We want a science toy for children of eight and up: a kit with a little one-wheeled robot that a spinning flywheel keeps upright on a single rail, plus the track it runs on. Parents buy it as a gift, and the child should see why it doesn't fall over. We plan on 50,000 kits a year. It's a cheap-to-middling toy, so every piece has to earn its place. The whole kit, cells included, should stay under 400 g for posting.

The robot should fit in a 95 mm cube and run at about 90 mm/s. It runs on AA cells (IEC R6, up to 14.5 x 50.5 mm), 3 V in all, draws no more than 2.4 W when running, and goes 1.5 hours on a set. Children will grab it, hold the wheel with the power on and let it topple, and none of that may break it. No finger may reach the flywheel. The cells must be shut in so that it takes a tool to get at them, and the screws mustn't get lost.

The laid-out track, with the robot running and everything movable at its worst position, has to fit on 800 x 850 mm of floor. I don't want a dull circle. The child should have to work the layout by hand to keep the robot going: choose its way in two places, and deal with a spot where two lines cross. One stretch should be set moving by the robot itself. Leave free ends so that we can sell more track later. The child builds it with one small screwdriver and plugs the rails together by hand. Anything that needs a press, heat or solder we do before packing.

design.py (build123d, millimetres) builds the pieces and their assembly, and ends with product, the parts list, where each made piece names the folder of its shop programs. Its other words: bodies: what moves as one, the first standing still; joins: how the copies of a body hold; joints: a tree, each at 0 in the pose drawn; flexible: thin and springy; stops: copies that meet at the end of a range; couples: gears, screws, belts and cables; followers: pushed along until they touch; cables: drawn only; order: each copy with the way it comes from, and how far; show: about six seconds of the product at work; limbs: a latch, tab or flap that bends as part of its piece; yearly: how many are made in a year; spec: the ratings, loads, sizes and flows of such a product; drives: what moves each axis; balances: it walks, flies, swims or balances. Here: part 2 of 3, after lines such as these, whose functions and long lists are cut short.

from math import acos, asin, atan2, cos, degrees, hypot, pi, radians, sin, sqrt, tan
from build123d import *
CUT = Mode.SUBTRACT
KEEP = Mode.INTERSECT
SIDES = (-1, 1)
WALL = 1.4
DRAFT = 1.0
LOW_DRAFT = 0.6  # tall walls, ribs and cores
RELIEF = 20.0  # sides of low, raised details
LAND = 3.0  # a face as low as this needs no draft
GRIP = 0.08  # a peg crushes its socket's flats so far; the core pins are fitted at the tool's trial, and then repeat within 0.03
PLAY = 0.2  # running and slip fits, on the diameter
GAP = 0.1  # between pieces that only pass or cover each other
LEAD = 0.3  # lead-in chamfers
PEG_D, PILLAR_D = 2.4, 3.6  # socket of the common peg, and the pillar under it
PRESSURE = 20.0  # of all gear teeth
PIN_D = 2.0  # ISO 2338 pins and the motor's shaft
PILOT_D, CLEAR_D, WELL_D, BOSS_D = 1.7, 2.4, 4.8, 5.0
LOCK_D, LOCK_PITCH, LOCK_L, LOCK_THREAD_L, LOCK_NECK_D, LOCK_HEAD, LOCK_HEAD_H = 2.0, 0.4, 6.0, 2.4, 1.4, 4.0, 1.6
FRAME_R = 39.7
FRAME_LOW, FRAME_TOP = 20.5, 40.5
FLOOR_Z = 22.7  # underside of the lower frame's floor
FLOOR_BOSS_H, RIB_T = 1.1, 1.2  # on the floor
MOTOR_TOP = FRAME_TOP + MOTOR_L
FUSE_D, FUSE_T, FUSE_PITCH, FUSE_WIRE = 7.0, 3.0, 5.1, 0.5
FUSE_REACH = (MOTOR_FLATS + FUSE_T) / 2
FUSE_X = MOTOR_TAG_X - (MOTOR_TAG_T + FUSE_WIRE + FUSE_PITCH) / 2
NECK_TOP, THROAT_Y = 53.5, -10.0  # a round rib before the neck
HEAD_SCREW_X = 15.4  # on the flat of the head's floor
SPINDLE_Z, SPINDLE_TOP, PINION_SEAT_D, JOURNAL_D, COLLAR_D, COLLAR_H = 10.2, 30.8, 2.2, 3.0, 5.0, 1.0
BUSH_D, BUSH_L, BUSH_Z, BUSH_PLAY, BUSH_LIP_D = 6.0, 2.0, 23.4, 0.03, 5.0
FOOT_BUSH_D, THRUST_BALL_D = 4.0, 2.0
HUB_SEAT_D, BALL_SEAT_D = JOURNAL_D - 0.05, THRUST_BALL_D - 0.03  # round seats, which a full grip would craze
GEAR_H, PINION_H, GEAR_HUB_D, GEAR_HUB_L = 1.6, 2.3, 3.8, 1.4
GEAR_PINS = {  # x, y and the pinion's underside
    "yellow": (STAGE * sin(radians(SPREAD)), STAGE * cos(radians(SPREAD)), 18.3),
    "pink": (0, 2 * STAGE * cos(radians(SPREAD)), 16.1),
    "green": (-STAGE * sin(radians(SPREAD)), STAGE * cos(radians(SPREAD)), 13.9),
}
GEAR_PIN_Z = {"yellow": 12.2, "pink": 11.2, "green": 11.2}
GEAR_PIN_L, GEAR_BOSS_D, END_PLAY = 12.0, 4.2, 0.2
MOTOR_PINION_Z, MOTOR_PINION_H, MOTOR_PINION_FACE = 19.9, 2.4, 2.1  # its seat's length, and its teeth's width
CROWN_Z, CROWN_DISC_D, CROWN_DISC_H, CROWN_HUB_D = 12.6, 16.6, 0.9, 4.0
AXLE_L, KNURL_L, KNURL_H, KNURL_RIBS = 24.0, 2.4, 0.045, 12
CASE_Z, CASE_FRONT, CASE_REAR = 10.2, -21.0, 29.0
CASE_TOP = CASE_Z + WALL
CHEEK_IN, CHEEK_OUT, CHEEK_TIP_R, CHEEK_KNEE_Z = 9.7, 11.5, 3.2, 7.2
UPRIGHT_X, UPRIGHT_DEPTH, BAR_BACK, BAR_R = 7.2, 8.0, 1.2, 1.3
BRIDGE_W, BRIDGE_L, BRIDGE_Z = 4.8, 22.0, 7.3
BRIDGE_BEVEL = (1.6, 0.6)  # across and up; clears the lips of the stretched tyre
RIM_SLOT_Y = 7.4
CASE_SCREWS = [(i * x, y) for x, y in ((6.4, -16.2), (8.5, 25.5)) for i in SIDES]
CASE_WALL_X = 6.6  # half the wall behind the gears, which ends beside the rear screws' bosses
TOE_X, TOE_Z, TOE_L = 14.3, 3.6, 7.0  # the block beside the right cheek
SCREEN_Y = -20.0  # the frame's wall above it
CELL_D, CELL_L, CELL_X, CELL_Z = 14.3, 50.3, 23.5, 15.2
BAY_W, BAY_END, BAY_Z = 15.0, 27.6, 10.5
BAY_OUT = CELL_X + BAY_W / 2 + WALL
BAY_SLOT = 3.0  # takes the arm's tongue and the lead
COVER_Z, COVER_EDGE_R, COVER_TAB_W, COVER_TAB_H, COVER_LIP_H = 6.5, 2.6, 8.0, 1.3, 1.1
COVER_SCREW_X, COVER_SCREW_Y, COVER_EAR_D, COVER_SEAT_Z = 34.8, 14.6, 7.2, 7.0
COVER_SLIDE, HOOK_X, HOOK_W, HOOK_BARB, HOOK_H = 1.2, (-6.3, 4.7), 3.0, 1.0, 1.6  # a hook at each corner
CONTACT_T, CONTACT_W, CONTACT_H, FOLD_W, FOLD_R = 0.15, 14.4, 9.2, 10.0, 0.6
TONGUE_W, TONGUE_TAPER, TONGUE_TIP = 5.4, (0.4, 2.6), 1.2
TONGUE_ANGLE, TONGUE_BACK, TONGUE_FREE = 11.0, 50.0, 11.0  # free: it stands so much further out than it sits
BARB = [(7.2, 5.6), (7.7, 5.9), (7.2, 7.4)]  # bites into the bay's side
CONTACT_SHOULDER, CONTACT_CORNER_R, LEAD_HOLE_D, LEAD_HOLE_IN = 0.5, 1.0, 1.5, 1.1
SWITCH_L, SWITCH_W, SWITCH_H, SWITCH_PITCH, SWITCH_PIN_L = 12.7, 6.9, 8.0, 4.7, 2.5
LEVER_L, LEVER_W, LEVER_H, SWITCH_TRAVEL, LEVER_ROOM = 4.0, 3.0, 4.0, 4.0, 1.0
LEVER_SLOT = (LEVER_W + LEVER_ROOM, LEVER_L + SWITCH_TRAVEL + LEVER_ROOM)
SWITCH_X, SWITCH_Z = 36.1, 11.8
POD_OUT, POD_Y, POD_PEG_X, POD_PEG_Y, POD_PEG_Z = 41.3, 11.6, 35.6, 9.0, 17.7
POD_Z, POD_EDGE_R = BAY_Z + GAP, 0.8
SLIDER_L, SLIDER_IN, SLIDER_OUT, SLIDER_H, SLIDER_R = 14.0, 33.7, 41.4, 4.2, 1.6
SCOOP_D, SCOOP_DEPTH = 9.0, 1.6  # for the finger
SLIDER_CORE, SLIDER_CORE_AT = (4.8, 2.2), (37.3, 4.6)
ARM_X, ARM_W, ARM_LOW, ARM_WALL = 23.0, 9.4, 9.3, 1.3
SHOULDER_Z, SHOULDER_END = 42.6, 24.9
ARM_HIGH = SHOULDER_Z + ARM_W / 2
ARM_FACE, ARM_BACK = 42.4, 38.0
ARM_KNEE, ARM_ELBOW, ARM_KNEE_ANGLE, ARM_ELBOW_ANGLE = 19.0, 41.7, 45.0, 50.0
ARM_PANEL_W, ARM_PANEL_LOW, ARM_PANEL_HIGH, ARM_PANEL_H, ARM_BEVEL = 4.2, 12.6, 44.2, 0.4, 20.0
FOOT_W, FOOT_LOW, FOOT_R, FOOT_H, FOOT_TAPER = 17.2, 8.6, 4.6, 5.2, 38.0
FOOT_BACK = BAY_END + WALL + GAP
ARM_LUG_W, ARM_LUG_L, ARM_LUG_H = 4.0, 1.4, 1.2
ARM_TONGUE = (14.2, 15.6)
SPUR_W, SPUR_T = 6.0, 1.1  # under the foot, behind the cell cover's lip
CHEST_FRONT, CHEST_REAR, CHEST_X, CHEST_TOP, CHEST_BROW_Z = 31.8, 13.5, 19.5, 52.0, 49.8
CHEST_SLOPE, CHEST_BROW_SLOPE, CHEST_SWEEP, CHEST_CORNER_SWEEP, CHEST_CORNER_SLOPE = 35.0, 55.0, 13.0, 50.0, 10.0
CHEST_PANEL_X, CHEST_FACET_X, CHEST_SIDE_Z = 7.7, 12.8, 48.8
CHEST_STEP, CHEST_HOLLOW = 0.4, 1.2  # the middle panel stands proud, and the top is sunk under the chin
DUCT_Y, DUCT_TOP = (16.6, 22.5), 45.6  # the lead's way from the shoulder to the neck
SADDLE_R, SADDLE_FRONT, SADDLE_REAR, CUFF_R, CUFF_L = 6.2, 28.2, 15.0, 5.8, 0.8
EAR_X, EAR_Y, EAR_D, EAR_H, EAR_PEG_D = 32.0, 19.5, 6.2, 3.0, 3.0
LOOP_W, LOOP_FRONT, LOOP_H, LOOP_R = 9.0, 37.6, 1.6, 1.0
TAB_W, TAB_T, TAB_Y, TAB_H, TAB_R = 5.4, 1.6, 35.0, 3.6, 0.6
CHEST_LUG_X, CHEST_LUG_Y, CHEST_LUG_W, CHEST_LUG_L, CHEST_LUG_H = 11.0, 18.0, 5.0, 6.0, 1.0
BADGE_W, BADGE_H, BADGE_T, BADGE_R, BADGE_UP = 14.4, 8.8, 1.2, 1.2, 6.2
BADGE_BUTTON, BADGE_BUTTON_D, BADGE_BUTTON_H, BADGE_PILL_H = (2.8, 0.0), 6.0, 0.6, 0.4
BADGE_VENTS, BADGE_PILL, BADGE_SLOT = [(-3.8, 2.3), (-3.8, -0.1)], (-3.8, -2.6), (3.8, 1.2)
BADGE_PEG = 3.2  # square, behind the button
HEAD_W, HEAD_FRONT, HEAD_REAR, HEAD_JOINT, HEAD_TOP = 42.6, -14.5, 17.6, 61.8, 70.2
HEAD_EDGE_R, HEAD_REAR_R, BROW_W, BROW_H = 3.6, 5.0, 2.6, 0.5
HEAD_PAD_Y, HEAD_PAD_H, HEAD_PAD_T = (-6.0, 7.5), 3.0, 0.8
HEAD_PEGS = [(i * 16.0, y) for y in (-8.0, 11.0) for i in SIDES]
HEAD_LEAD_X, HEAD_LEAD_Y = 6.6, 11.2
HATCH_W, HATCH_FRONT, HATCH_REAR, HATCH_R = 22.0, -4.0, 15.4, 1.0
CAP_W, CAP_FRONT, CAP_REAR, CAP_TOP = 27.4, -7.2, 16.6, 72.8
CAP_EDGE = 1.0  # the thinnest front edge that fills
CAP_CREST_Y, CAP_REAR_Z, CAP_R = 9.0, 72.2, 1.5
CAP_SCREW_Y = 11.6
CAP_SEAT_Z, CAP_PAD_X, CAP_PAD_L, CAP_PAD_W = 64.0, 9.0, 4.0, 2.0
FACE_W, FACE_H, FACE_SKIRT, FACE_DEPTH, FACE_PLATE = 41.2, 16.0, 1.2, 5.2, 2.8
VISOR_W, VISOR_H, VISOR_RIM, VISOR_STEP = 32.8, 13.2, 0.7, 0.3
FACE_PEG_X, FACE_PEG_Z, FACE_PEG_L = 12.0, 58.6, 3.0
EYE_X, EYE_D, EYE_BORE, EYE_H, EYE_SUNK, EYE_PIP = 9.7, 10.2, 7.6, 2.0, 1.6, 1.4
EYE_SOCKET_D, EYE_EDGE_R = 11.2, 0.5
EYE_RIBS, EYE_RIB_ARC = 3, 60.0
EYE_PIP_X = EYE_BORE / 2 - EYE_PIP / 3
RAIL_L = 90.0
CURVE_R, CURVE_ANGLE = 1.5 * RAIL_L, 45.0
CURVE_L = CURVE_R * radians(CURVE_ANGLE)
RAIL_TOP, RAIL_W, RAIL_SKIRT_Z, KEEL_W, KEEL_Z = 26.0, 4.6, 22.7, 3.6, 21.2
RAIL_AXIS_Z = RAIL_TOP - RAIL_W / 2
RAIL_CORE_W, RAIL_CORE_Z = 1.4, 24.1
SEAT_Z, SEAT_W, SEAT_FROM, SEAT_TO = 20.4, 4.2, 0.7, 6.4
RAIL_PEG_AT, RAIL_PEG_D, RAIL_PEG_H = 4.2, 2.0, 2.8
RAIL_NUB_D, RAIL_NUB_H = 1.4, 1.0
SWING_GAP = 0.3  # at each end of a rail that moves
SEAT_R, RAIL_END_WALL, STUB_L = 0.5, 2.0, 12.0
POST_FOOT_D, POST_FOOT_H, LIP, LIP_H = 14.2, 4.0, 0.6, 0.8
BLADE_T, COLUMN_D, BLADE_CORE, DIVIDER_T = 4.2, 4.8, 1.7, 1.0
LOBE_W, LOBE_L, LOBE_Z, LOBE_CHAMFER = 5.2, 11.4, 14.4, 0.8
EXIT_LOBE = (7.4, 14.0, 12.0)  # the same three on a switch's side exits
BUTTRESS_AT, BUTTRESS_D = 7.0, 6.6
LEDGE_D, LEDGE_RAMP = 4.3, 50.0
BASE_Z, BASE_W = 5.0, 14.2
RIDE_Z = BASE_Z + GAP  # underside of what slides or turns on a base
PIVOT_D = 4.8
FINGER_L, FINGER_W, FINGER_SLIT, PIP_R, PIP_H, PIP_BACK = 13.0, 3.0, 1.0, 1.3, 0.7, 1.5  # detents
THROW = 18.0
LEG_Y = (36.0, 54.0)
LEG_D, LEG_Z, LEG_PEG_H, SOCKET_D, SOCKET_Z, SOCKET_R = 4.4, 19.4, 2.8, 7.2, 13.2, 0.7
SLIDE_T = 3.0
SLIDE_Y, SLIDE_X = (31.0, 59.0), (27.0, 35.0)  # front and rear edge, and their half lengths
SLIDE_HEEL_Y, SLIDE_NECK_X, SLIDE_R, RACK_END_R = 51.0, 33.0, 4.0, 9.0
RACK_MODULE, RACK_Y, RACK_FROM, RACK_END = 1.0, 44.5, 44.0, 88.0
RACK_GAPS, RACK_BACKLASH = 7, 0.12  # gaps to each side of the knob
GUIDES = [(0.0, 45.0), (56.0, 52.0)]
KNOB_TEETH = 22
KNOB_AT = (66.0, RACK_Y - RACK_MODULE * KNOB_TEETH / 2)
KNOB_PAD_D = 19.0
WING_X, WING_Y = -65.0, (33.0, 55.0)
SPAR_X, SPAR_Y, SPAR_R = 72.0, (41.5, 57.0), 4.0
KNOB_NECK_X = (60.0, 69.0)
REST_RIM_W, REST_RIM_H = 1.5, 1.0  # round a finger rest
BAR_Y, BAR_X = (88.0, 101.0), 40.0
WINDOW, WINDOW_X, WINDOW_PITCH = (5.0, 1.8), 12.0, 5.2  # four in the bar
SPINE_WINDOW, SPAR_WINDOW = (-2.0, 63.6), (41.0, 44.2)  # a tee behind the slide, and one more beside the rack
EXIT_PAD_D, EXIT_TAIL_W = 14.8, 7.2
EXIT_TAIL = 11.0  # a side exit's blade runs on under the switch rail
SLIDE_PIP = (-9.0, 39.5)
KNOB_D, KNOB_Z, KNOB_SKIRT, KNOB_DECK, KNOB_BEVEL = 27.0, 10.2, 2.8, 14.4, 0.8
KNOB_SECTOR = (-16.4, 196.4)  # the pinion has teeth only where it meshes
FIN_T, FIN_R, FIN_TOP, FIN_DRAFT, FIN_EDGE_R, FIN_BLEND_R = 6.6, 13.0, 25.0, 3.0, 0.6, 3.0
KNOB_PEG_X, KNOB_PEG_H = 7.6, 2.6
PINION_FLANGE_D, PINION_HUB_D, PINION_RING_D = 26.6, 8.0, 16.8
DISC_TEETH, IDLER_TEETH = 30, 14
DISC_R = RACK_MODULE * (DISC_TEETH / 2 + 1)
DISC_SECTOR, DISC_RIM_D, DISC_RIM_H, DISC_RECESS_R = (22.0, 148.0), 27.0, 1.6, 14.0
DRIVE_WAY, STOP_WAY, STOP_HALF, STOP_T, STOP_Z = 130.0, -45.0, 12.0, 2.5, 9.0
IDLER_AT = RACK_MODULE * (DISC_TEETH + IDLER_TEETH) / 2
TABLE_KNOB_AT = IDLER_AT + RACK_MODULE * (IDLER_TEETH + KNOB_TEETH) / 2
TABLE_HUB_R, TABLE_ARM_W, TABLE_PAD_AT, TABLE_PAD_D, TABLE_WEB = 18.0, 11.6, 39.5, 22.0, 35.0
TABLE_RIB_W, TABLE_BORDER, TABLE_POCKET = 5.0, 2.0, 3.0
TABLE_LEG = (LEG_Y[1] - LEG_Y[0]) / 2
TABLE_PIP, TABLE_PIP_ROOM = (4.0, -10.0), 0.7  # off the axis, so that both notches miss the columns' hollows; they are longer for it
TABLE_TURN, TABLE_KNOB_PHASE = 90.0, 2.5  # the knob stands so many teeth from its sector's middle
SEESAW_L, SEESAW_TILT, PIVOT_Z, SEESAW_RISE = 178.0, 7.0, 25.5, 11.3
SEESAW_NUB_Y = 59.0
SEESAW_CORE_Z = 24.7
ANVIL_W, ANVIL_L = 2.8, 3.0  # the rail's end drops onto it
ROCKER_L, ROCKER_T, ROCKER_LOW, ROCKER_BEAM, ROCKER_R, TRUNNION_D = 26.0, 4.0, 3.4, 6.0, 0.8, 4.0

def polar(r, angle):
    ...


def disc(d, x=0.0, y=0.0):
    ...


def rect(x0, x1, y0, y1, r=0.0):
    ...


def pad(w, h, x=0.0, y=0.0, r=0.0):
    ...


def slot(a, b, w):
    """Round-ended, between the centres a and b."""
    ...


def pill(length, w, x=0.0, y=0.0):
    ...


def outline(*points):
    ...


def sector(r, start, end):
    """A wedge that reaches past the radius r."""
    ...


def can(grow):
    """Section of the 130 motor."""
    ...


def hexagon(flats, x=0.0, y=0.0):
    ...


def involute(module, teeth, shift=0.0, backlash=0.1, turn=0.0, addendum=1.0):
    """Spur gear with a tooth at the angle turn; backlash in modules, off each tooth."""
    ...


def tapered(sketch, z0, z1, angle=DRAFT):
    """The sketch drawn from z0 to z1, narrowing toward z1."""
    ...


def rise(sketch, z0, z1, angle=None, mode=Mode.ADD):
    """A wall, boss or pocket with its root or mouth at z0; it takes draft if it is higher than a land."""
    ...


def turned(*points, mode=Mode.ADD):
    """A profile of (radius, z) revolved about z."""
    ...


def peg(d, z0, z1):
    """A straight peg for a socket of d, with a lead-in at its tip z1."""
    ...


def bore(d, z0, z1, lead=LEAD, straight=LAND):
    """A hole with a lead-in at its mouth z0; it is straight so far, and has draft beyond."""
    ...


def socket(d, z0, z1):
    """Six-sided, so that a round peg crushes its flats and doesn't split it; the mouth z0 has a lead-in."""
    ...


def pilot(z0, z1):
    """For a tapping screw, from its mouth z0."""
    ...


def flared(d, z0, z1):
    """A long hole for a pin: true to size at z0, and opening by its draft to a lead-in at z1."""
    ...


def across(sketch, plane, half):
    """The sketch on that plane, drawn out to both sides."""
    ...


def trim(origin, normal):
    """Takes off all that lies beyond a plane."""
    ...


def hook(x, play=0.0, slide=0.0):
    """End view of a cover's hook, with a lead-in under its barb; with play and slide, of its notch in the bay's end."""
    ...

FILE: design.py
def cheek_profile():
    """Side view of the fork: a vee round the axle."""
    knee = -CASE_FRONT - WALL
    slope = atan2(CHEEK_KNEE_Z, knee) + asin(CHEEK_TIP_R / hypot(knee, CHEEK_KNEE_Z))
    y, z = CHEEK_TIP_R * sin(slope), -CHEEK_TIP_R * cos(slope)
    vee = outline((CASE_FRONT, CASE_Z), (CASE_FRONT, CHEEK_KNEE_Z), (-knee, CHEEK_KNEE_Z), (-y, z), (y, z), (knee, CHEEK_KNEE_Z), (knee, CASE_Z))
    return vee + disc(2 * CHEEK_TIP_R)


def make_gear_case():
    """The tray under the gears, the spindle's foot bearing, and the fork that holds the wheel."""
    bosses = [disc(GEAR_BOSS_D, x, y) for x, y, z in GEAR_PINS.values()]
    bar_y = CASE_FRONT + BAR_BACK
    ball_z, cup, cup_top = SPINDLE_Z - THRUST_BALL_D / 2, disc(FOOT_BUSH_D + 2 * RIB_T), SPINDLE_Z + BUSH_L - PLAY
    with BuildPart() as case:
        rise(rect(-CHEEK_OUT, CHEEK_OUT, bar_y, CASE_REAR), CASE_Z, CASE_TOP)
        fillet(case.faces().sort_by(Axis.Z)[-1].edges().sort_by(Axis.Y)[0], BAR_R)
        rise(rect(BRIDGE_W / 2 + LEAD, CHEEK_IN, -RIM_SLOT_Y, RIM_SLOT_Y) - bosses, CASE_TOP, CASE_Z, mode=CUT)
        for boss, (name, (x, y, z)) in zip(bosses, GEAR_PINS.items()):
            rise(boss, CASE_TOP, z - GEAR_HUB_L - GAP / 2, LOW_DRAFT)
            with Locations((x, y)):
                flared(PIN_D + GAP / 2, GEAR_PIN_Z[name] - GAP, z - GEAR_HUB_L - GAP / 2)
        rise(disc(CROWN_DISC_D + 2 * (LEAD + GAP)), MOTOR_PINION_Z, CASE_Z, LOW_DRAFT, CUT)
        rise(pad(BRIDGE_W, BRIDGE_L), CASE_Z, BRIDGE_Z, DRAFT)  # carries the foot bush and the thrust ball
        underside = case.faces().sort_by(Axis.Z)[0]
        chamfer(underside.edges().filter_by(Axis.Y), *BRIDGE_BEVEL, reference=underside)
        rise(cup, CASE_Z, ball_z)
        rise(cup, CASE_Z, cup_top)
        socket(FOOT_BUSH_D - GRIP, cup_top, SPINDLE_Z)
        bore(BALL_SEAT_D, SPINDLE_Z, ball_z, LEAD / 2)
        with Locations((0, 0, ball_z)):
            Sphere(BALL_SEAT_D / 2, mode=CUT)
        for i in SIDES:
            cheek = tapered(rect(i * CHEEK_IN, i * CHEEK_OUT, CASE_FRONT, -CASE_FRONT), CASE_Z, -2 * CHEEK_TIP_R, LOW_DRAFT)
            add(cheek & across(cheek_profile(), Plane.YZ, FRAME_R))
            front = rect(i * UPRIGHT_X, i * CHEEK_OUT, CASE_FRONT, CASE_FRONT + WALL)
            rise(front + rect(i * (CHEEK_OUT - WALL), i * CHEEK_OUT, CASE_FRONT, CASE_FRONT + UPRIGHT_DEPTH), CASE_TOP, FLOOR_Z - GAP)
            for end in (CASE_TOP, CHEEK_KNEE_Z):
                rise(rect(i * UPRIGHT_X, i * CHEEK_OUT, CASE_FRONT, bar_y + WALL), CASE_Z, end)
        rise(rect(-CHEEK_IN, CHEEK_IN, bar_y, bar_y + WALL), CASE_Z, BRIDGE_Z)  # the bar between the uprights
        rise(rect(-CASE_WALL_X, CASE_WALL_X, CASE_REAR - WALL, CASE_REAR), CASE_TOP, FLOOR_Z - GAP)  # keeps fingers off the gears
        rise(rect(-TOE_X, LEAD - CHEEK_OUT, SCREEN_Y, SCREEN_Y + TOE_L), CASE_Z, TOE_Z)
        rise(rect(WALL - TOE_X, -CHEEK_OUT, SCREEN_Y + WALL, SCREEN_Y + TOE_L - WALL), CASE_Z, TOE_Z + WALL, mode=CUT)
        with Locations(*CASE_SCREWS):
            rise(disc(CLEAR_D), CASE_TOP, CASE_Z, mode=CUT)
        Cylinder(PIN_D / 2, AXLE_L, rotation=(0, 90, 0), mode=CUT)
    return case.part


# Cells and switch


def make_cell_cover():
    """The left cover, about the cell's middle; turned round, it is the right one. It slides inward onto four hooks,
    and one captive screw locks it there. The lips on its end tabs keep the arms' feet in."""
    half, x = BAY_W / 2 + WALL, COVER_SCREW_X - CELL_X
    lip, tab_top, web = FOOT_BACK + SPUR_T + PLAY, COVER_Z + COVER_TAB_H, BAY_Z - LOCK_THREAD_L - GAP
    trough = rect(WALL - half, half - WALL, COVER_Z + WALL, BAY_Z + COVER_EDGE_R, COVER_EDGE_R - WALL)
    ear = disc(COVER_EAR_D) + rect(half - x - COVER_EDGE_R, 0, -COVER_EAR_D / 2, COVER_EAR_D / 2)
    with BuildPart() as cover:
        rise(pad(2 * half, 2 * (BAY_END + WALL)), BAY_Z, COVER_Z)
        fillet(cover.faces().sort_by(Axis.Z)[0].edges().filter_by(Axis.Y), COVER_EDGE_R)
        rise(Pos(x, COVER_SCREW_Y) * ear, BAY_Z, COVER_Z)
        add(across(trough, Plane.XZ, BAY_END), mode=CUT)
        for j in SIDES:
            rise(rect(-COVER_TAB_W / 2, COVER_TAB_W / 2, j * BAY_END, j * (lip + SPUR_T)), tab_top, COVER_Z)
            rise(rect(-COVER_TAB_W / 2, COVER_TAB_W / 2, j * lip, j * (lip + SPUR_T)), tab_top, tab_top + COVER_LIP_H)
            wall = tapered(rect(-half, half, j * BAY_END, j * (BAY_END + WALL)), BAY_Z, FRAME_LOW, DRAFT)
            for neck in HOOK_X:
                add(across(hook(neck), Plane.XZ, FRAME_R) & wall)
        with Locations((x, COVER_SCREW_Y)):  # the screw's thread is driven through the web once, and draws back into the room above it
            rise(disc(WELL_D), COVER_Z, COVER_SEAT_Z, mode=CUT)
            rise(disc(LOCK_NECK_D + PLAY), COVER_SEAT_Z, web, mode=CUT)
            rise(disc(CLEAR_D), BAY_Z, web, mode=CUT)
    return cover.part


def tongue_run():
    """Straight length of a contact's tongue between fold and crest, so that the crest meets the cell."""
    return (BAY_END - CELL_L / 2 - 2 * (FOLD_R + CONTACT_T)) / sin(radians(TONGUE_ANGLE))


def make_contact():
    """A hairpin, flat on z = 0 and folded about y = 0. It presses the cell with 3 N, and the bay's ribs end its travel."""
    mid, (wide, narrow) = FOLD_R + CONTACT_T / 2, TONGUE_TAPER
    edge = [(FOLD_W / 2, -CONTACT_H), (FOLD_W / 2, wide), (TONGUE_W / 2, narrow), (TONGUE_W / 2, CONTACT_H)]
    plate = rect(-CONTACT_W / 2, CONTACT_W / 2, CONTACT_SHOULDER, CONTACT_H, CONTACT_CORNER_R)
    with BuildPart() as contact:
        with BuildSketch(Plane.YZ):
            with BuildLine():
                fold = JernArc((0, CONTACT_T / 2), (-1, 0), mid, TONGUE_ANGLE - 180)
                leaf = PolarLine(fold @ 1, tongue_run(), TONGUE_ANGLE)
                crest = JernArc(leaf @ 1, leaf % 1, mid, -TONGUE_BACK)
                PolarLine(crest @ 1, TONGUE_TIP, TONGUE_ANGLE - TONGUE_BACK)
            trace(line_width=CONTACT_T)
        extrude(amount=FOLD_W, both=True)
        rise(outline(*edge, *[(-x, y) for x, y in edge[::-1]]), 0, CONTACT_H, 0, KEEP)
        rise(rect(-FOLD_W / 2, FOLD_W / 2, 0, CONTACT_H / 2) + plate, 0, CONTACT_T)
        for i in SIDES:
            rise(outline(*[(i * x, y) for x, y in BARB]), 0, CONTACT_T)
        rise(disc(LEAD_HOLE_D, 0, CONTACT_H - LEAD_HOLE_IN), 0, CONTACT_T, mode=CUT)
    return contact.part


def make_switch_pod():
    with BuildPart() as pod:
        rise(rect(BAY_OUT + GAP, 2 * POD_OUT, -POD_Y, POD_Y) & disc(2 * POD_OUT), FRAME_LOW, POD_Z)
        fillet([e for e in pod.edges() if e.center().X > SWITCH_X + LAND and e.center().Z < FRAME_LOW - GAP], POD_EDGE_R)
        rise(rect(BAY_OUT - WALL, SWITCH_X + SWITCH_W / 2 + PLAY, -SWITCH_L / 2 - PLAY, SWITCH_L / 2 + PLAY), FRAME_LOW, SWITCH_Z, LOW_DRAFT, CUT)
        rise(pad(*LEVER_SLOT, SWITCH_X), SWITCH_Z, POD_Z, mode=CUT)
        with Locations(*[(POD_PEG_X, j * POD_PEG_Y) for j in SIDES]):
            socket(PEG_D, FRAME_LOW, FRAME_LOW - LAND)
            rise(disc(PEG_D - PLAY), FRAME_LOW - LAND, POD_Z + WALL, mode=CUT)
    return pod.part


def finger_block(top):
    """The scooped block under a pod."""
    plan = rect(SLIDER_IN, SLIDER_OUT, -SLIDER_L / 2, SLIDER_L / 2, SLIDER_R) - disc(SCOOP_D, SLIDER_OUT + SCOOP_D / 2 - SCOOP_DEPTH)
    rise(plan, top, top - SLIDER_H)


def make_switch_slider():
    top, (x, y) = POD_Z - PLAY, SLIDER_CORE_AT
    with BuildPart() as slider:
        finger_block(top)
        rise(pad(LEVER_W - GRIP, LEVER_L - GRIP, SWITCH_X), top, SWITCH_Z - LEVER_H, mode=CUT)
        with Locations(*[(x, j * y) for j in SIDES]):
            rise(pad(*SLIDER_CORE, r=2 * LEAD), top, top - SLIDER_H + RIB_T, mode=CUT)
    return slider.part


def make_grip():
    """The slider's fixed twin under the right pod, which has no switch; it plugs the lever's slot there."""
    (w, length), top, floor = LEVER_SLOT, SWITCH_Z + 2 * LEAD, POD_Z - SLIDER_H + WALL
    with BuildPart() as grip:
        finger_block(POD_Z)
        rise(pad(w + GRIP, length + GRIP, SWITCH_X), POD_Z, top)
        chamfer(grip.faces().sort_by(Axis.Z)[-1].edges(), LEAD)
        rise(pad(w - 2 * RIB_T, length - 2 * RIB_T, SWITCH_X), top, floor, mode=CUT)
        for j in SIDES:
            rise(rect(SLIDER_IN + RIB_T, SLIDER_OUT - RIB_T, j * (length / 2 + GAP), j * (SLIDER_L / 2 - RIB_T)), POD_Z, floor, mode=CUT)
    return grip.part


# Arms, chest and head


def arm_body(inset, width, low, high, bevel=0.0):
    """A round-ended bar under the arm's three faces, each set in by inset and bevelled beside the panel."""
    with BuildPart() as body:
        rise(slot((0, low + width / 2), (0, high - width / 2), width), SHOULDER_END, ARM_FACE - inset, LOW_DRAFT)
        for y, angle in ((ARM_KNEE, -ARM_KNEE_ANGLE), (ARM_KNEE, 0), (ARM_ELBOW, ARM_ELBOW_ANGLE)):
            normal = Vector(0, sin(radians(angle)), cos(radians(angle)))
            point = Vector(0, y, ARM_FACE) - normal * inset
            if angle:
                trim(point, normal)
            for i in SIDES if bevel else ():
                trim(point + Vector(i * (ARM_PANEL_W / 2 + LEAD), 0, 0), normal + Vector(i * tan(radians(bevel)), 0, 0))
    return body.part


def make_arm():
    """A channel from shoulder to foot that hides the leads; z points away from the robot."""
    foot_top, under, (low, high) = FRAME_LOW - PLAY, FRAME_TOP + GAP, ARM_TONGUE
    panel = slot((0, ARM_PANEL_LOW + ARM_PANEL_W / 2), (0, ARM_PANEL_HIGH - ARM_PANEL_W / 2), ARM_PANEL_W)
    channel = arm_body(ARM_PANEL_H + ARM_WALL, ARM_W - 2 * ARM_WALL, ARM_LOW + ARM_WALL, ARM_HIGH - ARM_WALL)
    with BuildPart() as arm:
        add(arm_body(0, ARM_W, ARM_LOW, ARM_HIGH, ARM_BEVEL))
        add(tapered(panel, ARM_FACE, FOOT_BACK, LOW_DRAFT) - arm_body(ARM_PANEL_H, ARM_W, ARM_LOW, ARM_HIGH), mode=CUT)
        rise(rect(-FOOT_W / 2, FOOT_W / 2, FOOT_LOW, foot_top + 2 * FOOT_R, FOOT_R), FOOT_BACK, FOOT_BACK + FOOT_H, FOOT_TAPER)
        rise(rect(-SPUR_W / 2, SPUR_W / 2, COVER_Z + COVER_TAB_H + PLAY, ARM_LOW + LEAD), FOOT_BACK, FOOT_BACK + SPUR_T)
        rise(pad(ARM_LUG_W, 2 * ARM_LUG_H, 0, ARM_HIGH), SHOULDER_END, SHOULDER_END + ARM_LUG_L)
        add(channel - tapered(rect(-ARM_W, ARM_W, low, high), ARM_FACE - LAND, SHOULDER_END, LOW_DRAFT), mode=CUT)
        rise(rect(-FOOT_W, FOOT_W, foot_top - GAP, under + GAP), SHOULDER_END, ARM_BACK, mode=CUT)
        rise(rect(-FOOT_W, FOOT_W, 0, FRAME_LOW + WALL), SHOULDER_END, FOOT_BACK, 0, CUT)
        rise(rect((PLAY - BAY_SLOT) / 2, (BAY_SLOT - PLAY) / 2, low + GAP, high - GAP), FOOT_BACK, BAY_END + PLAY)  # on a cross wall
    return arm.part


def leaning(sweep, slope):
    """Normal of a chest facet that is swept round by sweep and leans back by slope."""
    return Vector(sin(radians(sweep)), -cos(radians(sweep)), tan(radians(slope))).normalized()

def chest_body(inset, half, swept):
    """The faceted middle of the chest, or without its swept facets the panel on it; set in, it is open to the rear."""
    facet_y = -CHEST_FRONT + (CHEST_FACET_X - CHEST_PANEL_X) * tan(radians(CHEST_SWEEP))
    brow_y = -CHEST_FRONT + (CHEST_BROW_Z - FRAME_TOP) * tan(radians(CHEST_SLOPE))
    facets = [((0, -CHEST_FRONT, FRAME_TOP), leaning(0, CHEST_SLOPE)), ((0, brow_y, CHEST_BROW_Z), leaning(0, CHEST_BROW_SLOPE))]
    for i in SIDES if swept else ():
        facets.append(((i * CHEST_PANEL_X, CHEST_STEP - CHEST_FRONT, FRAME_TOP), leaning(i * CHEST_SWEEP, CHEST_SLOPE)))
        facets.append(((i * CHEST_PANEL_X, CHEST_STEP + brow_y, CHEST_BROW_Z), leaning(i * CHEST_SWEEP, CHEST_BROW_SLOPE)))
        facets.append(((i * CHEST_FACET_X, facet_y, FRAME_TOP), leaning(i * CHEST_CORNER_SWEEP, CHEST_CORNER_SLOPE)))
        facets.append(((i * CHEST_X, 0, CHEST_SIDE_Z), leaning(i * 90, 45)))
    chin, top = CHEST_LUG_X - CHEST_LUG_W / 2 + inset, CHEST_TOP - inset
    with BuildPart() as body:
        rise(rect(inset - half, half - inset, -LOOP_FRONT, 2 * inset - CHEST_REAR), FRAME_TOP, top, DRAFT)
        for point, normal in facets:
            trim(Vector(point) - normal * inset, normal)
        rise(rect(-chin, chin, -LOOP_FRONT, 0), top, top - CHEST_HOLLOW, RELIEF, CUT)
    return body.part


def saddle(x, r, y0, y1):
    """An arch over an arm's shoulder."""
    arch = disc(2 * r, x, SHOULDER_Z) + rect(x - r, x + r, FRAME_TOP - r, SHOULDER_Z)
    return across(arch, Plane.XZ, FRAME_R) & tapered(rect(x - 2 * r, x + 2 * r, y0, y1), FRAME_TOP, CHEST_TOP)


BADGE_PLANE = Plane(Pos(0, -CHEST_FRONT, FRAME_TOP) * Rot(90 - CHEST_SLOPE, 0, 0) * Pos(0, BADGE_UP))


def make_chest():
    """It plugs onto the upper frame, and its saddles hold the arms by their lugs."""
    lug_hole = pad(ARM_LUG_W + 2 * PLAY, ARM_LUG_L + PLAY, 0, -SHOULDER_END - ARM_LUG_L / 2)
    with BuildPart() as chest:
        add(chest_body(0, CHEST_X + PLAY, swept=True))
        add(chest_body(0, CHEST_PANEL_X + LEAD, swept=False))
        for i in SIDES:
            add(saddle(i * ARM_X, SADDLE_R, CUFF_L - SADDLE_FRONT, -SADDLE_REAR))
            add(saddle(i * ARM_X, CUFF_R, -SADDLE_FRONT, -SHOULDER_END))
            rise(slot((i * (ARM_X + EAR_D / 2), -EAR_Y), (i * EAR_X, -EAR_Y), EAR_D), FRAME_TOP, FRAME_TOP + EAR_H)
            rise(pad(CHEST_LUG_W, CHEST_LUG_L, i * CHEST_LUG_X, -CHEST_LUG_Y, CHEST_LUG_H), CHEST_TOP, CHEST_TOP + CHEST_LUG_H, RELIEF)
        rise(rect(-LOOP_W / 2, LOOP_W / 2, -LOOP_FRONT, LAND - CHEST_FRONT, LOOP_R), FRAME_TOP, FRAME_TOP + LOOP_H)
        add(chest_body(WALL, CHEST_X + PLAY, swept=True), mode=CUT)
        for i in SIDES:
            add(saddle(i * ARM_X, ARM_W / 2 + GAP, -SADDLE_FRONT - WALL, -SADDLE_REAR - WALL), mode=CUT)
            rise(Pos(i * ARM_X, 0) * lug_hole, SHOULDER_Z + SADDLE_R, ARM_HIGH - ARM_LUG_H - GAP, mode=CUT)
            rise(rect(i * (CHEST_X - LAND), i * ARM_X, *[-y for y in DUCT_Y]), FRAME_TOP, DUCT_TOP, mode=CUT)
            with Locations((i * EAR_X, -EAR_Y)):
                socket(EAR_PEG_D, FRAME_TOP, FRAME_TOP + EAR_H)
        rise(pad(TAB_W + PLAY, TAB_T + PLAY, 0, -TAB_Y), FRAME_TOP, FRAME_TOP + LOOP_H, mode=CUT)
        extrude(BADGE_PLANE * pad(BADGE_PEG, BADGE_PEG, *BADGE_BUTTON), -WALL - CHEST_STEP, mode=CUT)
    return chest.part


def make_badge():
    with BuildPart() as badge:
        rise(pad(BADGE_W, BADGE_H, r=BADGE_R), 0, BADGE_T)
        chamfer(badge.faces().sort_by(Axis.Z)[-1].edges(), LEAD)
        rise(disc(BADGE_BUTTON_D, *BADGE_BUTTON), BADGE_T, BADGE_T + BADGE_BUTTON_H, RELIEF)
        rise(pill(*BADGE_SLOT, *BADGE_PILL), BADGE_T, BADGE_T + BADGE_PILL_H, RELIEF)
        with Locations(*BADGE_VENTS):
            rise(pill(*BADGE_SLOT), BADGE_T, 0, mode=CUT)
        rise(pad(BADGE_PEG + GRIP, BADGE_PEG + GRIP, *BADGE_BUTTON), 0, -WALL - LEAD)
        chamfer(badge.faces().sort_by(Axis.Z)[0].edges(), LEAD)
    return badge.part


def head_body(inset, z):
    """Half of the head, from its joint to z, rounded along the sides and the rear."""
    half = HEAD_W / 2 - inset
    with BuildSketch() as plan:
        add(rect(-half, half, HEAD_FRONT + inset, HEAD_REAR - inset))
        fillet(plan.vertices().group_by(Axis.Y)[-1], HEAD_REAR_R - inset)
    with BuildPart() as body:
        rise(plan.sketch, HEAD_JOINT, z, DRAFT)
        rim = body.faces().sort_by(Axis.Z)[-(z > HEAD_JOINT)].edges().sort_by(Axis.Y)[1:]
        fillet(rim, HEAD_EDGE_R - inset)
    return body.part


def head_pads(z):
    for i in SIDES:
        rise(rect(i * (HEAD_W - WALL) / 2, i * (HEAD_W / 2 + HEAD_PAD_T), *HEAD_PAD_Y), HEAD_JOINT, z, 3 * DRAFT)


def make_head_base():
    floor = NECK_TOP + WALL
    with BuildPart() as base:
        add(head_body(0, NECK_TOP))
        head_pads(HEAD_JOINT - HEAD_PAD_H)
        add(head_body(WALL, floor), mode=CUT)
        with Locations(*HEAD_PEGS):
            rise(disc(BOSS_D), floor, HEAD_JOINT)
            socket(PEG_D, HEAD_JOINT, HEAD_JOINT - LAND)
            rise(disc(PEG_D - PLAY), HEAD_JOINT - LAND, floor, mode=CUT)
        with Locations((0, CAP_SCREW_Y)):
            rise(disc(BOSS_D), floor, CAP_SEAT_Z)
            pilot(CAP_SEAT_Z, floor)
        leads = [slot((i * HEAD_LEAD_X, 0), (i * HEAD_LEAD_X, HEAD_LEAD_Y), CLEAR_D) for i in SIDES]
        fuse_y = -FUSE_REACH - FUSE_T / 2
        way_in = rect(FUSE_X - FUSE_D / 2 - LEAD, FUSE_X + FUSE_D / 2 + LEAD, fuse_y - GAP, 0)
        rise(can(PLAY) + leads + way_in, floor, NECK_TOP, mode=CUT)  # passes the wired motor and its fuse
        rib = rect(FUSE_X - RIB_T / 2, FUSE_X + RIB_T / 2, HEAD_FRONT + WALL / 2, fuse_y - GAP)
        rise(rib, floor, floor + LAND)  # keeps the fuse on the can
        with Locations(*[(i * HEAD_SCREW_X, 0) for i in SIDES]):
            bore(CLEAR_D, floor, NECK_TOP)
        for i in SIDES:  # for the face's pegs
            rise(Pos(i * FACE_PEG_X, HEAD_FRONT) * rect(-BOSS_D / 2, BOSS_D / 2, WALL - LEAD, FACE_PEG_L), floor, FACE_PEG_Z + BOSS_D / 2)
            extrude(Plane.XZ.offset(-HEAD_FRONT) * hexagon(PEG_D, i * FACE_PEG_X, FACE_PEG_Z), -FACE_PEG_L, mode=CUT)
    return base.part


def make_head_shell():
    ceiling = HEAD_TOP - WALL
    with BuildPart() as shell:
        add(head_body(0, HEAD_TOP))
        add(head_body(-BROW_H, HEAD_TOP + BROW_H) & tapered(rect(-HEAD_W, HEAD_W, HEAD_FRONT, HEAD_FRONT + BROW_W), HEAD_JOINT, CAP_TOP))
        head_pads(HEAD_JOINT + HEAD_PAD_H)
        add(head_body(WALL, ceiling), mode=CUT)
        rise(rect(-HATCH_W / 2, HATCH_W / 2, HATCH_FRONT, HATCH_REAR, HATCH_R), HEAD_TOP, ceiling - LEAD - PLAY, mode=CUT)
        with Locations(*HEAD_PEGS):
            rise(disc(PILLAR_D), ceiling, HEAD_JOINT)
            peg(PEG_D, HEAD_JOINT, HEAD_JOINT - LAND + PLAY)
    return shell.part


def cap_arch(inset):
    """Side view of the head's cap."""
    front, rear = (CAP_FRONT, HEAD_TOP + CAP_EDGE - inset), (CAP_REAR, CAP_REAR_Z - inset)
    with BuildSketch() as sketch:
        with BuildLine():
            ThreePointArc(front, (CAP_CREST_Y, CAP_TOP - inset), rear)
            Polyline(rear, (CAP_REAR, CAP_SEAT_Z), (CAP_FRONT, CAP_SEAT_Z), front)
        make_face()
    return across(sketch.sketch, Plane.YZ, CAP_W)


def make_head_cap():
    """Its screw shuts the head, and its two pads hold the motor down."""
    lip = rect(GAP - HATCH_W / 2, HATCH_W / 2 - GAP, HATCH_FRONT + GAP, HATCH_REAR - GAP, HATCH_R)
    room = rect(WALL - HATCH_W / 2, HATCH_W / 2 - WALL, HATCH_FRONT + WALL, HATCH_REAR - WALL)
    with BuildPart() as cap:
        rise(rect(-CAP_W / 2, CAP_W / 2, CAP_FRONT + GAP, CAP_REAR - GAP, CAP_R), HEAD_TOP, CAP_TOP + PLAY, RELIEF)
        add(cap_arch(0), mode=KEEP)
        fillet(cap.faces().sort_by(Axis.Z)[-1].edges(), LEAD + GAP)
        rise(lip, HEAD_TOP, HEAD_TOP - RIB_T)
        add(cap_arch(WALL) & tapered(room, CAP_SEAT_Z, CAP_TOP, 0), mode=CUT)
        with Locations((0, CAP_SCREW_Y)):
            rise(disc(WELL_D + 2 * RIB_T), CAP_TOP - WALL + GAP, CAP_SEAT_Z, DRAFT)
            rise(disc(WELL_D + PLAY), CAP_TOP + PLAY, CAP_SEAT_Z + WALL, DRAFT, CUT)
            rise(disc(CLEAR_D), CAP_SEAT_Z + WALL, CAP_SEAT_Z, mode=CUT)
        with Locations(*[(i * CAP_PAD_X, 0) for i in SIDES]):
            rise(pad(CAP_PAD_W, CAP_PAD_L), HEAD_TOP + RIB_T, MOTOR_TOP)
    return cap.part


def make_face_plate():
    """z points forward from the head's front."""
    floor = FACE_DEPTH - EYE_SUNK

    def visor(inset):
        return pill(VISOR_W - 2 * inset, VISOR_H - 2 * inset)

    def rim(inset):
        return pad(FACE_W - 2 * inset, FACE_H - 2 * inset, r=HEAD_EDGE_R - inset)

    with BuildPart() as face:
        rise(pad(FACE_W, FACE_H), 0, FACE_SKIRT)
        loft([Pos(0, 0, FACE_SKIRT) * pad(FACE_W, FACE_H), Pos(0, 0, FACE_DEPTH) * visor(0)], ruled=True)
        rise(rim(GAP / 2), 0, FACE_DEPTH, DRAFT, KEEP)
        rise(rim(WALL + PLAY), 0, FACE_DEPTH - FACE_PLATE, 30, CUT)
        rise(visor(VISOR_RIM), FACE_DEPTH, FACE_DEPTH - VISOR_STEP, mode=CUT)
        with Locations(*[(i * EYE_X, 0) for i in SIDES]):
            rise(disc(EYE_SOCKET_D) - disc(EYE_BORE - GAP) + disc(EYE_PIP + PLAY, EYE_PIP_X), FACE_DEPTH, floor, mode=CUT)
            with PolarLocations(0, EYE_RIBS, 180):  # the ring springs over these
                rise(disc(EYE_BORE + GRIP) & sector(EYE_BORE, -EYE_RIB_ARC / 2, EYE_RIB_ARC / 2), floor, FACE_DEPTH - VISOR_STEP)
        with Locations(*[(i * FACE_PEG_X, FACE_PEG_Z - HEAD_JOINT) for i in SIDES]):
            peg(PEG_D, FACE_DEPTH - FACE_PLATE, -FACE_PEG_L)
    return face.part


def make_eye():
    with BuildPart() as eye:
        rise(disc(EYE_D) - disc(EYE_BORE), 0, EYE_H)
        fillet(eye.faces().sort_by(Axis.Z)[-1].edges(), EYE_EDGE_R)
        rise(disc(EYE_PIP, EYE_PIP_X), 0, EYE_H - EYE_EDGE_R - GAP)
    return eye.part


# Rails: all but the stubs and the seesaw's start at the origin and head along +y


def rail_section():
    crown = disc(RAIL_W, 0, RAIL_AXIS_Z) & rect(-RAIL_W, RAIL_W, RAIL_AXIS_Z, RAIL_TOP + RAIL_W)
    return crown + rect(-RAIL_W / 2, RAIL_W / 2, RAIL_SKIRT_Z, RAIL_AXIS_Z) + rect(-KEEL_W / 2, KEEL_W / 2, KEEL_Z, RAIL_SKIRT_Z)


def rail_core():
    return rect(-RAIL_CORE_W / 2, RAIL_CORE_W / 2, KEEL_Z, RAIL_CORE_Z)


def along(run, hand=0):
    """The place so far along a rail; hand is 0 if it is straight, 1 if it bends left, -1 right."""
    if not hand:
        return Pos(0, run)
    return Pos(-hand * CURVE_R, 0) * Rot(0, 0, hand * degrees(run / CURVE_R)) * Pos(hand * CURVE_R, 0)


def run_out(section, start, end, hand=0, mode=Mode.ADD):
    """Draws a section along a rail."""
    face = along(start, hand) * (Plane.XZ * section)
    if hand:
        revolve(face, Axis((-hand * CURVE_R, 0, 0), (0, 0, hand)), degrees((end - start) / CURVE_R), mode=mode)
    else:
        extrude(face, end - start, dir=(0, 1, 0), mode=mode)


def rail_bar(start, end, solid, hand=0):
    """A rail, cored from below between the stretches listed as solid."""
    run_out(rail_section(), start, end, hand)
    for (_, a), (b, _) in zip(solid, solid[1:]):
        run_out(rail_core(), a, b, hand, CUT)


def rail_seat(joint):
    """The block at a rail's end that plugs onto a post."""
    with Locations(joint):
        rise(rect(-SEAT_W / 2, SEAT_W / 2, SEAT_FROM, SEAT_TO, SEAT_R), RAIL_SKIRT_Z, SEAT_Z)
    with Locations(joint * Pos(0, RAIL_PEG_AT)):
        socket(RAIL_PEG_D, SEAT_Z, SEAT_Z + LAND)


def plain_rail(length, hand):
    nubs = [length / 3, 2 * length / 3]
    solid = [(0, SEAT_TO + LEAD), *[(n - RAIL_NUB_D, n + RAIL_NUB_D) for n in nubs], (length - SEAT_TO - LEAD, length)]
    rail_bar(GAP, length - GAP, solid, hand)
    rail_seat(along(0, hand))
    rail_seat(along(length, hand) * Rot(0, 0, 180))
    with Locations(*[along(n, hand) for n in nubs]):
        rise(disc(RAIL_NUB_D), KEEL_Z, KEEL_Z - RAIL_NUB_H)


def make_straight_rail():
    with BuildPart() as rail:
        plain_rail(RAIL_L, 0)
    return rail.part


def make_curved_rail():
    with BuildPart() as rail:
        plain_rail(CURVE_L, 1)
    return rail.part


def leg_runs(hand):
    return [CURVE_R * asin(y / CURVE_R) if hand else y for y in LEG_Y]


def moving_rail(hand):
    """A rail on two legs, for a switch's slide or the turntable."""
    end = CURVE_R * asin(RAIL_L / CURVE_R) if hand else RAIL_L
    legs = leg_runs(hand)
    solid = [(0, RAIL_END_WALL), *[(n - RAIL_W / 2, n + RAIL_W / 2) for n in legs], (end - (1 + hand) * RAIL_END_WALL, end)]
    rail_bar(SWING_GAP, CURVE_L if hand else RAIL_L - SWING_GAP, solid, hand)
    if hand:
        trim((0, RAIL_L - SWING_GAP, 0), (0, 1, 0))
    with Locations(*[along(n, hand) for n in legs]):
        rise(disc(LEG_D), RAIL_SKIRT_Z, LEG_Z)
        peg(PEG_D, LEG_Z, LEG_Z - LEG_PEG_H)


def make_switch_rail():
    with BuildPart() as rail:
        moving_rail(0)
    return rail.part


def make_left_switch_rail():
    with BuildPart() as rail:
        moving_rail(1)
    return rail.part


def make_right_switch_rail():
    with BuildPart() as rail:
        add(mirror(make_left_switch_rail(), Plane.YZ, mode=Mode.PRIVATE))
    return rail.part


def make_left_stub():
    """Fills the last degrees of a switch's curve."""
    with BuildPart() as stub:
        run_out(rail_section(), CURVE_L - STUB_L, CURVE_L - GAP, 1)
        rail_seat(along(CURVE_L, 1) * Rot(0, 0, 180))
        trim((0, RAIL_L + GAP, 0), (0, -1, 0))
    return stub.part


def make_right_stub():
    with BuildPart() as stub:
        add(mirror(make_left_stub(), Plane.YZ, mode=Mode.PRIVATE))
    return stub.part


def make_seesaw_rail():
    """Both halves are cored alike, so that it stays as the robot or the child has tipped it."""
    half = SEESAW_L / 2
    with BuildPart() as rail:
        run_out(rail_section(), -half, half)
        for a, b in ((ANVIL_L - half, -SEESAW_NUB_Y - RAIL_NUB_D), (RAIL_NUB_D - SEESAW_NUB_Y, -TABLE_LEG - ROCKER_BEAM / 2)):
            for j in SIDES:
                rise(rect(-RAIL_CORE_W / 2, RAIL_CORE_W / 2, j * a, j * b), KEEL_Z, SEESAW_CORE_Z, LOW_DRAFT, CUT)
        for j in SIDES:
            rise(disc(RAIL_NUB_D, 0, j * SEESAW_NUB_Y), KEEL_Z, KEEL_Z - RAIL_NUB_H)
        with Locations(*[(0, j * TABLE_LEG) for j in SIDES]):
            rise(pad(SEAT_W, ROCKER_BEAM, r=SEAT_R), RAIL_SKIRT_Z, SEAT_Z)
            socket(RAIL_PEG_D, SEAT_Z, SEAT_Z + LAND)
    return rail.part


# Posts and bases


def footing(plan, top):
    """A hollow base with a lip on the floor; plan(inset) gives its outline."""
    rise(plan(0), 0, top)
    rise(plan(-LIP), 0, LIP_H)
    rise(plan(WALL), 0, top - WALL, mode=CUT)


def tower(floor, pegs, lobes=None, tail=RAIL_PEG_AT, ledge=False):
    """The hollow blade under a rail joint, with side lobes of that width, span and height, or with a buttress at its +y end."""
    ends = (0, -RAIL_PEG_AT), (0, tail)
    width, span, top = lobes or (BUTTRESS_D, BUTTRESS_D, LOBE_Z)

    def haunch(inset):
        return pill(span - 2 * inset, width - 2 * inset) if lobes else disc(width - 2 * inset, 0, BUTTRESS_AT)

    with BuildPart() as outer:
        rise(slot(*ends, BLADE_T) + [disc(COLUMN_D, *end) for end in ends], floor, SEAT_Z)
        rise(haunch(0), floor, top - LOBE_CHAMFER)
        rise(haunch(LEAD / 2), top - LOBE_CHAMFER, top, 45)
        rise(pad(KEEL_W - 2 * PLAY, DIVIDER_T), SEAT_Z, KEEL_Z - PLAY)
        if ledge:  # carries the end of a moving rail under the robot
            rise(disc(LEDGE_D, 0, tail), SEAT_Z, KEEL_Z - PLAY, LEDGE_RAMP)
        with Locations(*[(0, j * RAIL_PEG_AT) for j in pegs]):
            peg(RAIL_PEG_D, SEAT_Z, SEAT_Z + RAIL_PEG_H)
    with BuildPart() as core:
        rise(slot(*ends, BLADE_CORE), floor - WALL, SEAT_Z - WALL)
        link = [] if lobes else [slot((0, 0), (0, BUTTRESS_AT), BLADE_CORE - GAP)]
        rise(haunch(WALL) + link, floor - WALL, top - WALL - LEAD)
    add(outer.part)
    add(core.part, mode=CUT)


def pivot(top):
    """A stud for a gear or slide, which a flanged screw keeps on."""
    rise(disc(PIVOT_D), BASE_Z, top + PLAY, LOW_DRAFT)
    rise(disc(PIVOT_D), BASE_Z - WALL, LIP_H, LOW_DRAFT)
    pilot(top + PLAY, LIP_H)


def pip(r, room=0.0):
    """The ridge on a detent's finger, or a notch for it, with more room at its ends if the ridge leaves it aslant."""
    return across(disc(2 * r, 0, BASE_Z + PIP_H - PIP_R), Plane.XZ, FINGER_W / 2 + 4 * (r - PIP_R) + room)


def detent():
    """A finger cut free in a base's deck, with a ridge at the origin and its root toward -x."""
    root, tip, half = PIP_BACK - FINGER_L, PIP_BACK, FINGER_W / 2
    slit = rect(root, tip + FINGER_SLIT, -half - FINGER_SLIT, half + FINGER_SLIT) - rect(root, tip, -half, half)
    rise(slit, BASE_Z, BASE_Z - WALL, mode=CUT)
    add(pip(PIP_R) & tapered(pad(2 * FINGER_W, 2 * FINGER_W), BASE_Z, BASE_Z + PIP_R))


def rest_rim(d, x, y):
    """Section of the low rim round a finger rest."""
    return disc(d - 2 * LEAD, x, y) - disc(d - 2 * (LEAD + REST_RIM_W), x, y)


def make_post():
    with BuildPart() as post:
        footing(lambda inset: disc(POST_FOOT_D - 2 * inset), POST_FOOT_H)
        tower(POST_FOOT_H, SIDES, (LOBE_W, LOBE_L, LOBE_Z))
    return post.part


def exit_place(hand):
    return along(CURVE_L, hand) * Rot(0, 0, 180)


def switch_plan(inset):
    wing, middle = WING_Y[1] - WING_Y[0], sum(WING_Y) / 2
    spine = slot((0, 0), (0, RAIL_L + LAND), BASE_W - 2 * inset)
    parts = [
        slot((WING_X + wing / 2, middle), (-SPAR_R, middle), wing - 2 * inset),
        rect(0, SPAR_X - inset, SPAR_Y[0] + inset, SPAR_Y[1] - inset, SPAR_R - inset),
        disc(KNOB_PAD_D - 2 * inset, *KNOB_AT),
        rect(KNOB_NECK_X[0] + inset, KNOB_NECK_X[1] - inset, KNOB_AT[1], SPAR_Y[0] + SPAR_R),
        rect(-BAR_X, BAR_X, BAR_Y[0] + inset, BAR_Y[1] - inset),
    ]
    exit_pad = disc(EXIT_PAD_D - 2 * inset) + slot((0, 0), (0, EXIT_TAIL), EXIT_TAIL_W - 2 * inset)
    return spine + parts + [exit_place(hand) * exit_pad for hand in SIDES]


def make_switch_base():
    wing = WING_Y[1] - WING_Y[0]
    with BuildPart() as base:
        footing(switch_plan, BASE_Z)
        with Locations(Pos(0, 0), Pos(0, RAIL_L) * Rot(0, 0, 180)):
            tower(BASE_Z, [-1], ledge=True)
        with Locations(*[exit_place(hand) for hand in SIDES]):
            tower(BASE_Z, SIDES, EXIT_LOBE, tail=EXIT_TAIL, ledge=True)
        with Locations(*GUIDES):
            pivot(RIDE_Z + SLIDE_T)
        with Locations(KNOB_AT):
            pivot(KNOB_Z)
        with Locations(SLIDE_PIP):
            detent()
        x, y = WING_X + wing / 2, sum(WING_Y) / 2
        rise(rest_rim(wing, x, y) & rect(WING_X, x, 0, RAIL_L), BASE_Z, BASE_Z + REST_RIM_H)
        with Locations((0, sum(BAR_Y) / 2)), GridLocations(2 * WINDOW_X, WINDOW_PITCH, 2, 2):
            rise(pad(*WINDOW), BASE_Z, BASE_Z - WALL, mode=CUT)
        tee = pad(*WINDOW) + pad(*WINDOW[::-1], -WINDOW[1], WINDOW[1] / 2)
        for window in (Pos(*SPINE_WINDOW) * tee, pad(*WINDOW, *SPAR_WINDOW)):
            rise(window, BASE_Z, BASE_Z - WALL, mode=CUT)
    return base.part


def leg_socket(floor):
    """A stepped column that takes a rail's leg."""
    with BuildPart(mode=Mode.PRIVATE) as step:
        rise(disc(SOCKET_D), floor, SOCKET_Z)
        fillet(step.faces().sort_by(Axis.Z)[-1].edges(), SOCKET_R)
    add(step.part)
    rise(disc(COLUMN_D), SOCKET_Z, LEG_Z)
    socket(PEG_D, LEG_Z, LEG_Z - LAND)
    rise(disc(SOCKET_D - 2 * WALL), RIDE_Z, SOCKET_Z - WALL, mode=CUT)


def make_switch_slide():
    top, pitch = RIDE_Z + SLIDE_T, pi * RACK_MODULE
    (front, rear), (short, long) = SLIDE_Y, SLIDE_X
    root, tip = RACK_Y + 1.25 * RACK_MODULE, RACK_Y - RACK_MODULE
    with BuildSketch() as plan:
        add(outline((-short, front), (short, front), (SLIDE_NECK_X, root), (RACK_FROM, root), (RACK_FROM, tip),
                    (RACK_END, tip), (RACK_END, rear), (-long, rear), (-long, SLIDE_HEEL_Y)))
        fillet([v for v in plan.vertices() if v.Y < front + GAP or v.X < GAP - long], SLIDE_R)
        fillet(plan.vertices().group_by(Axis.X)[-1].sort_by(Axis.Y)[-1], RACK_END_R)
        wide, narrow = [(pitch / 2 + RACK_BACKLASH) / 2 + (RACK_Y - y) * tan(radians(PRESSURE)) for y in (tip, root)]
        with Locations(*[(KNOB_AT[0] + k * pitch, 0) for k in range(-RACK_GAPS, RACK_GAPS + 1)]):
            add(outline((-wide, tip), (wide, tip), (narrow, root), (-narrow, root)), mode=CUT)
        for x, y in GUIDES:
            add(slot((x - THROW + GAP, y), (x + THROW - GAP, y), PIVOT_D + PLAY), mode=CUT)
    with BuildPart() as slide:
        rise(plan.sketch, RIDE_Z, top)
        with Locations(*[(Pos(-hand * THROW, 0) * along(n, hand)).position for hand in (-1, 0, 1) for n in leg_runs(hand)]):
            leg_socket(top)
        with Locations(SLIDE_PIP), GridLocations(THROW, 0, 3, 1):
            add(pip(PIP_R + GAP / 2), mode=CUT)
    return slide.part


def make_knob_pinion():
    flange = KNOB_Z - WALL
    with BuildPart() as pinion:
        teeth = involute(RACK_MODULE, KNOB_TEETH, turn=90) & sector(KNOB_D, *KNOB_SECTOR)
        rise(teeth + disc(PINION_RING_D + 2 * WALL), flange, RIDE_Z, LOW_DRAFT)
        rise(disc(PINION_FLANGE_D), flange, KNOB_Z)
        rise(disc(PINION_RING_D) - disc(PINION_HUB_D), RIDE_Z, flange, mode=CUT)
        rise(disc(PIVOT_D + PLAY + GAP), RIDE_Z, KNOB_Z, LOW_DRAFT, CUT)
        with PolarLocations(KNOB_PEG_X, 4):  # the knob takes either pair
            peg(PEG_D, KNOB_Z, KNOB_Z + KNOB_PEG_H)
    return pinion.part


def knob_fin(inset):
    """The deck and the fin that blends into it, under one dome."""
    deck, r, lean = KNOB_DECK - inset, FIN_BLEND_R + inset, tan(radians(FIN_DRAFT))
    root, low = FIN_T / 2 - inset, KNOB_Z + KNOB_SKIRT - inset
    side = [(KNOB_D, low), (KNOB_D, deck), (root, deck), (root - FIN_R * lean, deck + FIN_R)]
    with BuildSketch() as section:
        add(outline(*side, *[(-x, z) for x, z in side[::-1]]))
        fillet([v for v in section.vertices() if abs(v.Y - deck) < GAP and abs(v.X) < FIN_T], r)
    with BuildPart() as fin:
        with Locations((0, 0, FIN_TOP - FIN_R)):
            Sphere(FIN_R - inset, rotation=(0, 90, 0))
        add(across(section.sketch, Plane.XZ, KNOB_D), mode=KEEP)
        if not inset:
            rim = [e for face in fin.faces().filter_by(GeomType.SPHERE) for e in face.edges()]
            fillet([e for e in rim if e.center().Z > deck - GAP and abs(e.center().X) > FIN_EDGE_R], FIN_EDGE_R)
    return fin.part


def knob_body(inset):
    r, brim = KNOB_D / 2 - inset, KNOB_Z + KNOB_SKIRT - inset
    with BuildPart() as body:
        turned((0, KNOB_Z), (r, KNOB_Z), (r - GAP, brim), (r - KNOB_BEVEL, brim + KNOB_BEVEL), (0, brim + KNOB_BEVEL))
        add(knob_fin(inset))
    return body.part


def make_knob():
    with BuildPart() as knob:
        add(knob_body(0))
        add(knob_body(WALL), mode=CUT)
        with Locations(*[(i * KNOB_PEG_X, 0) for i in SIDES]):
            rise(disc(BOSS_D), KNOB_DECK - WALL, KNOB_Z)
            socket(PEG_D, KNOB_Z, KNOB_DECK - WALL)
    return knob.part


def table_plan(inset):
    w, reach = TABLE_ARM_W - 2 * inset, RAIL_L / 2 + (BASE_W - TABLE_ARM_W) / 2
    knob, rest = polar(TABLE_KNOB_AT, DRIVE_WAY), polar(TABLE_PAD_AT, STOP_WAY)
    arms = [slot((-reach, 0), (reach, 0), w), slot((0, -reach), (0, reach), w), slot((0, 0), knob, w)]
    pads = [disc(KNOB_PAD_D - 2 * inset, *knob), disc(TABLE_PAD_D - 2 * inset, *rest), rect(0, TABLE_WEB - inset, inset - TABLE_WEB, 0, 1)]
    return disc(2 * (TABLE_HUB_R - inset)) + arms + pads


def make_turntable_base():
    rest = polar(TABLE_PAD_AT, STOP_WAY)
    near, far = TABLE_ARM_W / 2 + GAP, TABLE_WEB - TABLE_BORDER

    def pockets(grow):
        ribs = [disc(2 * (TABLE_HUB_R - grow) + TABLE_BORDER), disc(TABLE_PAD_D + PLAY - 2 * grow, *rest), slot((0, 0), rest, TABLE_RIB_W - 2 * grow)]
        return rect(near - grow, far + grow, -far - grow, grow - near) - ribs

    stop = disc(2 * (DISC_RECESS_R + LEAD + STOP_T)) - disc(2 * (DISC_RECESS_R + LEAD))
    with BuildPart() as base:
        footing(table_plan, BASE_Z)
        rise(pockets(WALL), BASE_Z - WALL, BASE_Z - WALL - TABLE_POCKET)
        rise(pockets(0), BASE_Z, BASE_Z - TABLE_POCKET, mode=CUT)
        with Locations(*[Rot(0, 0, 90 * k) * Pos(0, -RAIL_L / 2) for k in range(4)]):
            tower(BASE_Z, [-1], ledge=True)
        with Locations((0, 0), polar(IDLER_AT, DRIVE_WAY)):
            pivot(RIDE_Z + SLIDE_T)
        with Locations(polar(TABLE_KNOB_AT, DRIVE_WAY)):
            pivot(KNOB_Z)
        with Locations(TABLE_PIP):
            detent()
        rise(stop & sector(DISC_R, STOP_WAY - STOP_HALF, STOP_WAY + STOP_HALF), BASE_Z, STOP_Z, LOW_DRAFT)
        rise(rest_rim(TABLE_PAD_D, *rest), BASE_Z, BASE_Z + REST_RIM_H)
    return base.part

def make_turntable_disc():
    top = RIDE_Z + SLIDE_T
    teeth = involute(RACK_MODULE, DISC_TEETH, turn=DRIVE_WAY + 180 / DISC_TEETH) & sector(DISC_R, *DISC_SECTOR)
    recess = sector(DISC_R, STOP_WAY - TABLE_TURN - STOP_HALF, STOP_WAY + STOP_HALF) - disc(2 * DISC_RECESS_R)
    plain = disc(2 * DISC_R) - sector(DISC_R, *DISC_SECTOR) - recess
    with BuildPart() as table:
        rise(teeth + plain, RIDE_Z, top)
        rise(disc(DISC_RIM_D) - disc(DISC_RIM_D - 2 * WALL), top, top + DISC_RIM_H, 4 * DRAFT)
        with Locations(*[(i * TABLE_LEG, 0) for i in SIDES]):
            leg_socket(top)
        bore(PIVOT_D + PLAY, RIDE_Z, top)
        with Locations(*[Rot(0, 0, -turn) * Pos(*TABLE_PIP) for turn in (0, TABLE_TURN)]):
            add(pip(PIP_R + GAP / 2, TABLE_PIP_ROOM), mode=CUT)
    return table.part


def make_idler():
    with BuildPart() as idler:
        rise(involute(RACK_MODULE, IDLER_TEETH, backlash=0.15), RIDE_Z, RIDE_Z + SLIDE_T)
        bore(PIVOT_D + PLAY, RIDE_Z, RIDE_Z + SLIDE_T)
    return idler.part
